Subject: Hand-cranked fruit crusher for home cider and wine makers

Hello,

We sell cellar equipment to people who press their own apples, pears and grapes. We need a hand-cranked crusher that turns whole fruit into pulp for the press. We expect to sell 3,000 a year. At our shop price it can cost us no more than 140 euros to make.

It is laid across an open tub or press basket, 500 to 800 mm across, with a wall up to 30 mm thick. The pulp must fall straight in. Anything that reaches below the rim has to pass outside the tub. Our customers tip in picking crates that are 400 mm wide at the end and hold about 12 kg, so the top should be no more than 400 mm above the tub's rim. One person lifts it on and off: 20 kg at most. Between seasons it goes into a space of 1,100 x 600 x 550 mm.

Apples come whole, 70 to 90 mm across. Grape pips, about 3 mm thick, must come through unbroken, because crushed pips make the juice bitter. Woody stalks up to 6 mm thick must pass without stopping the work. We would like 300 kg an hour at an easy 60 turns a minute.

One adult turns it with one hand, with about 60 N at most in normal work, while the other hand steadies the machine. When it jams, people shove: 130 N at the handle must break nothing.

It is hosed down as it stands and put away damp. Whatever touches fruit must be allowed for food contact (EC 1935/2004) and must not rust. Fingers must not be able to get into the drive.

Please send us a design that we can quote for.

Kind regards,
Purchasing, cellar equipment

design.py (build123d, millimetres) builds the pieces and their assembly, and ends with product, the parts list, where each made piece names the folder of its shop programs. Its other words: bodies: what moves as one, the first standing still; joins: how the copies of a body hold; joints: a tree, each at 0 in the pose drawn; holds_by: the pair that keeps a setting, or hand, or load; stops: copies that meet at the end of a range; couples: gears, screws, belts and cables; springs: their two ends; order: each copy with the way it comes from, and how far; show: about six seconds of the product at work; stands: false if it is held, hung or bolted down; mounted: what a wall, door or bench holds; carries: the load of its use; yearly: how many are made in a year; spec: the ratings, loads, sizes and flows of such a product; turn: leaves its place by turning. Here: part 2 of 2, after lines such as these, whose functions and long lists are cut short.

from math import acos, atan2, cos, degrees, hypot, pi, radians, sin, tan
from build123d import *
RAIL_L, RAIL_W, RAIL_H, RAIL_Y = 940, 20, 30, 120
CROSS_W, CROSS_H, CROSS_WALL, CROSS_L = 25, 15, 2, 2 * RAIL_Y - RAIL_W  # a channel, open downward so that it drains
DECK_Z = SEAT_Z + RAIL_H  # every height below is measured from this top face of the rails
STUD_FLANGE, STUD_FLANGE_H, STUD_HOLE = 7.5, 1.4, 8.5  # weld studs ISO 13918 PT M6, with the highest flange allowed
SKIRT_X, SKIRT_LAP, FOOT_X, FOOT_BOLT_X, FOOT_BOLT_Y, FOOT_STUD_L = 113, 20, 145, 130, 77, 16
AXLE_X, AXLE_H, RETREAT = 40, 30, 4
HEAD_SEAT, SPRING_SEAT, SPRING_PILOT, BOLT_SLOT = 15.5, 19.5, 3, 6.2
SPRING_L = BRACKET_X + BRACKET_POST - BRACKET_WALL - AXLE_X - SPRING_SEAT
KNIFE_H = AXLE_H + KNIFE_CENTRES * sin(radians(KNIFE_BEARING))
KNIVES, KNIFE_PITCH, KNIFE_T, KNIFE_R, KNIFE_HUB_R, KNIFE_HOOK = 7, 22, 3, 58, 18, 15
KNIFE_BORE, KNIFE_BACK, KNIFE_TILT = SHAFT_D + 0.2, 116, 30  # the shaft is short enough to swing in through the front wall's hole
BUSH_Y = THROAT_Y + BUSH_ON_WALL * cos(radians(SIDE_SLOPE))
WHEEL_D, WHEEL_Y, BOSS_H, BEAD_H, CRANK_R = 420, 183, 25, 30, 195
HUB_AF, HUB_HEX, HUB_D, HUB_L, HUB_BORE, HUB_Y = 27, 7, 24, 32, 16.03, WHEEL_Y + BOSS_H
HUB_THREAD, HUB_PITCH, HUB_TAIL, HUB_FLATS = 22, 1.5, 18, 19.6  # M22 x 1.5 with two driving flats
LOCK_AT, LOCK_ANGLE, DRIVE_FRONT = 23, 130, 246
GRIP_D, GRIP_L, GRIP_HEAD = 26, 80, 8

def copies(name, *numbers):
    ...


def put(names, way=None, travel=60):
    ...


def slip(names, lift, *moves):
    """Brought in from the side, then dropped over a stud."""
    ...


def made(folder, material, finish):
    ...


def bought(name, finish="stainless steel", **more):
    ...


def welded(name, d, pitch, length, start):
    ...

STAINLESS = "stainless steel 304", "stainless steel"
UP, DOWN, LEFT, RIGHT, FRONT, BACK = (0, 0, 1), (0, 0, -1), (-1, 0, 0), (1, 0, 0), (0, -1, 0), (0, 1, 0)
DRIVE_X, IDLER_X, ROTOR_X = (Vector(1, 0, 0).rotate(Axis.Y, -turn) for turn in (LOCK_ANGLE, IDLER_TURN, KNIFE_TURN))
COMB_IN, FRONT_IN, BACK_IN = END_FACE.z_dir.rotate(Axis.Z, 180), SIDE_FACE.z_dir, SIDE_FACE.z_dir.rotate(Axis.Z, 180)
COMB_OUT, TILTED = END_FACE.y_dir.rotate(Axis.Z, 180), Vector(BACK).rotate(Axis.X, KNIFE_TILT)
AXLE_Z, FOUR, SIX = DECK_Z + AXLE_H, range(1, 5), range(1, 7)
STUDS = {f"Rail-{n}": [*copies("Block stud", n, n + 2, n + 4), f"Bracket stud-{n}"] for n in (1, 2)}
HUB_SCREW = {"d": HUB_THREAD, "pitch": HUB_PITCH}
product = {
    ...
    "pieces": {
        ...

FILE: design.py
        "Comb wall": made("comb_wall", *STAINLESS),
        "Skirt": made("skirt", *STAINLESS),
        "Corner cap": made("corner_cap", *STAINLESS),
        "Comb": made("comb", *STAINLESS),
        "Guard": made("guard", *STAINLESS),
        "Knife": made("knife", *STAINLESS),  # not hardened: it is welded, and cuts only fruit
        "Knife shaft": made("knife_shaft", *STAINLESS),
        "Drive shaft": made("drive_shaft", *STAINLESS),

        "Idler shaft": made("idler_shaft", *STAINLESS),
        "Roller": made("roller", "aluminium 6063-T6", "aluminium"),
        "Knife bush": made("knife_bush", "PA6", "#ece6cf plastic"),
        "Fixed block": made("fixed_block", "acetal (POM)", "black plastic"),
        "Sliding block": made("sliding_block", "acetal (POM)", "black plastic"),
        "Bracket": made("bracket", "PA6-GF30", "black plastic"),
        **{name: made("roller_gear", "PA6-GF30", "#ece6cf plastic") for name in ("Drive gear", "Idler gear")},
        **{name: made("knife_gear", "PA6-GF30", "#ece6cf plastic") for name in ("Knife drive gear", "Knife gear")},
        "Spring": made("spring", "stainless spring steel 301", "stainless steel"),
        "Flywheel": made("flywheel", "structural steel S355", "#c8001e paint"),  # the cold-forming sheet S355MC
        "Hub": made("hub", "free-cutting steel 11SMnPb30", "zinc steel") | {"threads": [
            {"male": True, **HUB_SCREW, "from": [0, 0, -HUB_TAIL], "to": [0, 0, -3]},
            {"male": False, "d": 6, "pitch": 1, "from": [0, HUB_D / 2, LOCK_AT], "to": [0, HUB_BORE / 2, LOCK_AT]}]},
        "Grip": made("grip", "PP", "black plastic"),
        "Rail plug": bought("ribbed tube insert 30 x 20", "black plastic", material="LDPE"),
        "Foot stud": welded("weld screw DIN 34817", 8, 1.25, FOOT_STUD_L, CROSS_WALL),
        **{name: welded("weld stud ISO 13918", 6, 1, length, STUD_FLANGE_H) for name, length in (("Guard stud", 12), ("Block stud", 20), ("Bracket stud", 20))},
        **{name: bought("ISO7089 M8") for name in ("Foot washer", "Grip washer")},
        **{name: bought("ISO7040 M8") for name in ("Foot nut", "Grip lock nut")},
        **{name: bought("ISO7380 M6x16") for name in ("Comb screw", "Bush screw")},
        "Ear screw": bought("ISO7380 M6x20"),
        **{name: bought("ISO7089 M6") for name in ("Comb washer", "Bush washer", "Bracket washer", "Guard washer")},
        **{name: bought("ISO7040 M6") for name in ("Comb nut", "Bush nut", "Block nut", "Bracket nut", "Gap nut", "Guard nut")},
        "Adjuster bolt": bought("ISO4017 M6x70"),
        "Lock bolt": bought("ISO4017 M6x20"),
        "Block sleeve": bought("spacer sleeve 8.2 x 12 x 10"),
        "Wide washer": bought("large washer ISO 7093 M6"),
        "Stub axle": bought("ISO2338 16x70"),
        "Gear pin": bought("hardened dowel pin ISO 8734 5 x 40", material="stainless steel 420"),
        "Circlip": bought("circlip DIN 471 16 x 1", flexible=True),
        "Hub washer": bought("washer ISO 7089 23 x 39 x 3"),
        "Hub nut": bought("thin nut DIN 439 M22 x 1.5", threads=[{"male": False, **HUB_SCREW, "from": [0, 0, 0], "to": [0, 0, 11]}]),  # 110 N m, on a bare seat
        "Grip bolt": bought("ISO4762 M8x90"),
        "Grip nut": bought("ISO4032 M8"),
    },
    "bodies": {
        "frame": ["Rail-1"],
        "crank": ["Drive shaft-1", "Roller-1", "Stub axle-1", "Drive gear-1", "Knife drive gear-1", *copies("Gear pin", 1, 2), "Circlip-1",
                  "Flywheel-1", "Hub-1", "Hub washer-1", "Hub nut-1", "Lock bolt-1", "Grip bolt-1", *copies("Grip washer", 1, 2), "Grip nut-1", "Grip lock nut-1"],
        "grip": ["Grip-1"],
        "carriage": [f"{name}-{n}" for name in ("Sliding block", "Adjuster bolt", "Gap nut") for n in (1, 2)],
        "idler": ["Idler shaft-1", "Roller-2", "Stub axle-2", "Idler gear-1", "Gear pin-3", "Circlip-2"],
        "rotor": ["Knife shaft-1", *copies("Knife", *range(1, KNIVES + 1)), "Knife gear-1", "Gear pin-4", *copies("Circlip", 3, 4, 5)],
    },
    "joins": [
        *[[f"Cross member-{m}", f"Rail-{r}", "weld"] for m in (1, 2) for r in (1, 2)],  # MIG
        *[[stud_name, on, "weld"] for on, names in STUDS.items() for stud_name in names],  # stud welded
        *[[f"Foot stud-{n}", f"Cross member-{1 if n < 3 else 2}", "weld"] for n in FOUR],  # projection welded
        *[[f"Guard stud-{n}", "Rail-1" if n < 3 else "Side wall-1", "weld"] for n in (1, 2, 3)],  # stud welded
        *[[f"Rail plug-{n}", f"Rail-{2 - n % 2}", "press"] for n in FOUR],  # held by their ribs
        *[[end, f"Side wall-{n}", "weld"] for end in ("End wall-1", "Comb wall-1", "Skirt-1", "Skirt-2") for n in (1, 2)],  # TIG
        ["Skirt-1", "End wall-1", "weld"], ["Skirt-2", "Comb wall-1", "weld"],  # spot welds along the lap
        *[[f"Corner cap-{n}", f"Side wall-{2 if n < 3 else 1}", "weld"] for n in FOUR],  # TIG
        *[[f"Corner cap-{n}", "End wall-1" if n in (1, 4) else "Comb wall-1", "weld"] for n in FOUR],  # TIG
        *[[f"Knife-{n + 1}", "Knife shaft-1", "weld"] for n in range(KNIVES)],  # TIG, all round
        ["Drive shaft-1", "Roller-1", "press"], ["Idler shaft-1", "Roller-2", "press"],  # knurled, in a jig that lines the cross holes up with a land
        *[[f"Stub axle-{n}", f"Roller-{n}", "press"] for n in (1, 2)],
        *[[f"Circlip-{n}", f"{name} shaft-1", "snap"] for n, name in enumerate(("Drive", "Idler", "Knife", "Knife", "Knife"), 1)],
    ],
    "joints": [
        {"name": "crank", "type": "hinge", "on": "frame", "moves": "crank", "at": [-AXLE_X, 0, AXLE_Z], "axis": BACK, "holds_by": "hand"},
        {"name": "grip", "type": "hinge", "on": "crank", "moves": "grip", "at": [-AXLE_X, -WHEEL_Y - BEAD_H - GRIP_L / 2, AXLE_Z - CRANK_R], "axis": BACK},
        {"name": "relief", "type": "slide", "on": "frame", "moves": "carriage", "at": [AXLE_X, 0, DECK_Z], "axis": RIGHT, "range": [0, RETREAT], "holds_by": "load"},
        {"name": "idler", "type": "hinge", "on": "carriage", "moves": "idler", "at": [AXLE_X, 0, AXLE_Z], "axis": BACK},
        {"name": "knives", "type": "hinge", "on": "frame", "moves": "rotor", "at": [0, 0, DECK_Z + KNIFE_H], "axis": BACK},
    ],
    "stops": [
        {"joint": "relief", "at": 0, "between": ["Gap nut-1", "Bracket-1"]},
        {"joint": "relief", "at": RETREAT, "between": ["Sliding block-1", "Block sleeve-5"]},
    ],
    "couples": [
        {"follows": "idler", "drive": "crank", "ratio": -1, "between": ["Idler gear-1", "Drive gear-1"]},
        {"follows": "knives", "drive": "crank", "ratio": -1, "between": ["Knife gear-1", "Knife drive gear-1"]},
    ],
    "springs": [{"copy": f"Spring-{n}", "from": ["carriage", [AXLE_X + SPRING_SEAT, y, AXLE_Z]], "to": ["frame", [AXLE_X + SPRING_SEAT + SPRING_L, y, AXLE_Z]]}
                for n, y in ((1, -RAIL_Y), (2, RAIL_Y))],
    "order": [
        *[{"group": f"cross member {n}", "steps": [put(f"Cross member-{n}"), put(copies("Foot stud", 2 * n - 1, 2 * n), DOWN)]} for n in (1, 2)],
        put("Rail-1"), put("@cross member 1", BACK), put("@cross member 2", BACK), put("Rail-2", BACK), *[put(names, UP) for names in STUDS.values()],
        put(copies("Guard stud", 1, 2), FRONT), put(copies("Rail plug", 1, 2), LEFT), put(copies("Rail plug", 3, 4), RIGHT),
        put(copies("Block sleeve", *SIX), UP),
        {"group": "drive roller", "steps": [
            put("Roller-1"), put("Drive shaft-1", FRONT), put("Stub axle-1", BACK),
            put("Fixed block-1", FRONT, 160), put("Fixed block-2", BACK)]},
        put("@drive roller", UP),
        {"group": "idler roller", "steps": [
            put("Roller-2"), put("Idler shaft-1", FRONT), put("Stub axle-2", BACK),
            put("Sliding block-1", FRONT), put("Sliding block-2", BACK),
            put(copies("Adjuster bolt", 1, 2), UP), put(copies("Spring", 1, 2), RIGHT, 80),
            put(copies("Bracket", 1, 2), RIGHT), put(copies("Gap nut", 1, 2), RIGHT)]},
        put("@idler roller", UP, 100),
        put(copies("Wide washer", *SIX), UP), put(copies("Block nut", *SIX), UP), put(copies("Bracket washer", 1, 2), UP), put(copies("Bracket nut", 1, 2), UP),

        {"group": "hopper", "steps": [
            {"group": "left end", "steps": [put("Comb wall-1"), put("Skirt-2", LEFT)]},
            {"group": "right end", "steps": [put("End wall-1"), put("Skirt-1", RIGHT)]},
            put("Side wall-1"), put("@left end", BACK, 250), put("@right end", BACK, 250), put("Side wall-2", BACK),
            put(copies("Corner cap", *FOUR), UP), put("Guard stud-3", -FRONT_IN, 30),
            {"group": "knives", "steps": [put("Knife shaft-1"), *[put(f"Knife-{n + 1}", FRONT, 260) for n in range(KNIVES)], put("Circlip-5", FRONT, 100)]},
            {"put": ["@knives"], "turn": {"at": [0, -BUSH_Y, DECK_Z + KNIFE_H], "axis": RIGHT, "angle": KNIFE_TILT}, "path": [TILTED * 70, (0, 0, 260)]},
            put("Knife bush-1", FRONT, 100), put("Knife bush-2", BACK), put("Circlip-4", FRONT),
            put("Comb-1", COMB_OUT, 240), put(copies("Comb screw", 1, 2, 3), COMB_IN, 30),
            put(copies("Comb washer", 1, 2, 3), -COMB_IN, 30), put(copies("Comb nut", 1, 2, 3), -COMB_IN, 30),
            *[step for n, way in ((1, FRONT_IN), (2, BACK_IN)) for step in (
                put([f"Bush screw-{n}", f"Ear screw-{n}"], way, 25), put(copies("Bush washer", n, n + 2), -way, 30), put(copies("Bush nut", n, n + 2), -way, 30))]]},
        put("@hopper", UP, 150),
        *[slip(copies(name, n, n + 1), 18, (way * 200, 0, 0)) for name in ("Foot washer", "Foot nut") for n, way in ((1, -1), (3, 1))],
        put("Gear pin-1", DRIVE_X, 35), put("Gear pin-3", -IDLER_X, 35), put("Drive gear-1", FRONT, 130), put("Idler gear-1", FRONT),
        put("Gear pin-2", DRIVE_X, 35), put("Gear pin-4", ROTOR_X, 35), put("Knife drive gear-1", FRONT, 130), put("Knife gear-1", FRONT),
        put(copies("Circlip", 1, 2, 3), FRONT, 100),
        put("Guard-1", FRONT, 160), put(copies("Guard washer", 1, 2), FRONT), put(copies("Guard nut", 1, 2), FRONT),
        *[{"put": [name], "path": [list(FRONT_IN * -11), (0, -60, 0)]} for name in ("Guard washer-3", "Guard nut-3")],
        {"group": "wheel", "steps": [
            put("Flywheel-1"), put("Hub-1", FRONT), put("Hub washer-1", BACK), put("Hub nut-1", BACK),
            {"group": "handle", "steps": [put("Grip bolt-1"), put("Grip-1", BACK, 100), put("Grip nut-1", BACK), put("Grip washer-1", BACK)]},
            put("@handle", FRONT), put("Grip washer-2", BACK), put("Grip lock nut-1", BACK)]},
        put("@wheel", FRONT, 100), put("Lock bolt-1", DRIVE_X, 40),
    ],
    "show": [
        {"move": {"crank": 720, "grip": -720}, "seconds": 3, "steady": True},
        {"move": {"crank": 900, "grip": -900, "relief": RETREAT}, "seconds": 0.75, "steady": True},
        {"move": {"crank": 1080, "grip": -1080, "relief": 0}, "seconds": 0.75, "steady": True},
        {"move": {"crank": 1440, "grip": -1440}, "seconds": 1.5, "steady": True},
    ],

    "carries": [{"on": ["End wall-1", "Comb wall-1"], "newtons": 150}],
    "stands": False,
    "mounted": copies("Rail", 1, 2),  # they only lie across the tub, and the free hand steadies the hopper
    "spec": {
        "work": [{"drive": "crank", "by": "arm", "out": "idler", "travel": 360, "newtons": 10000}],
        "loads": [{"joint": "crank", "newton_metres": 30}, {"on": "Grip-1", "newtons": 150, "way": RIGHT}],
    },
}
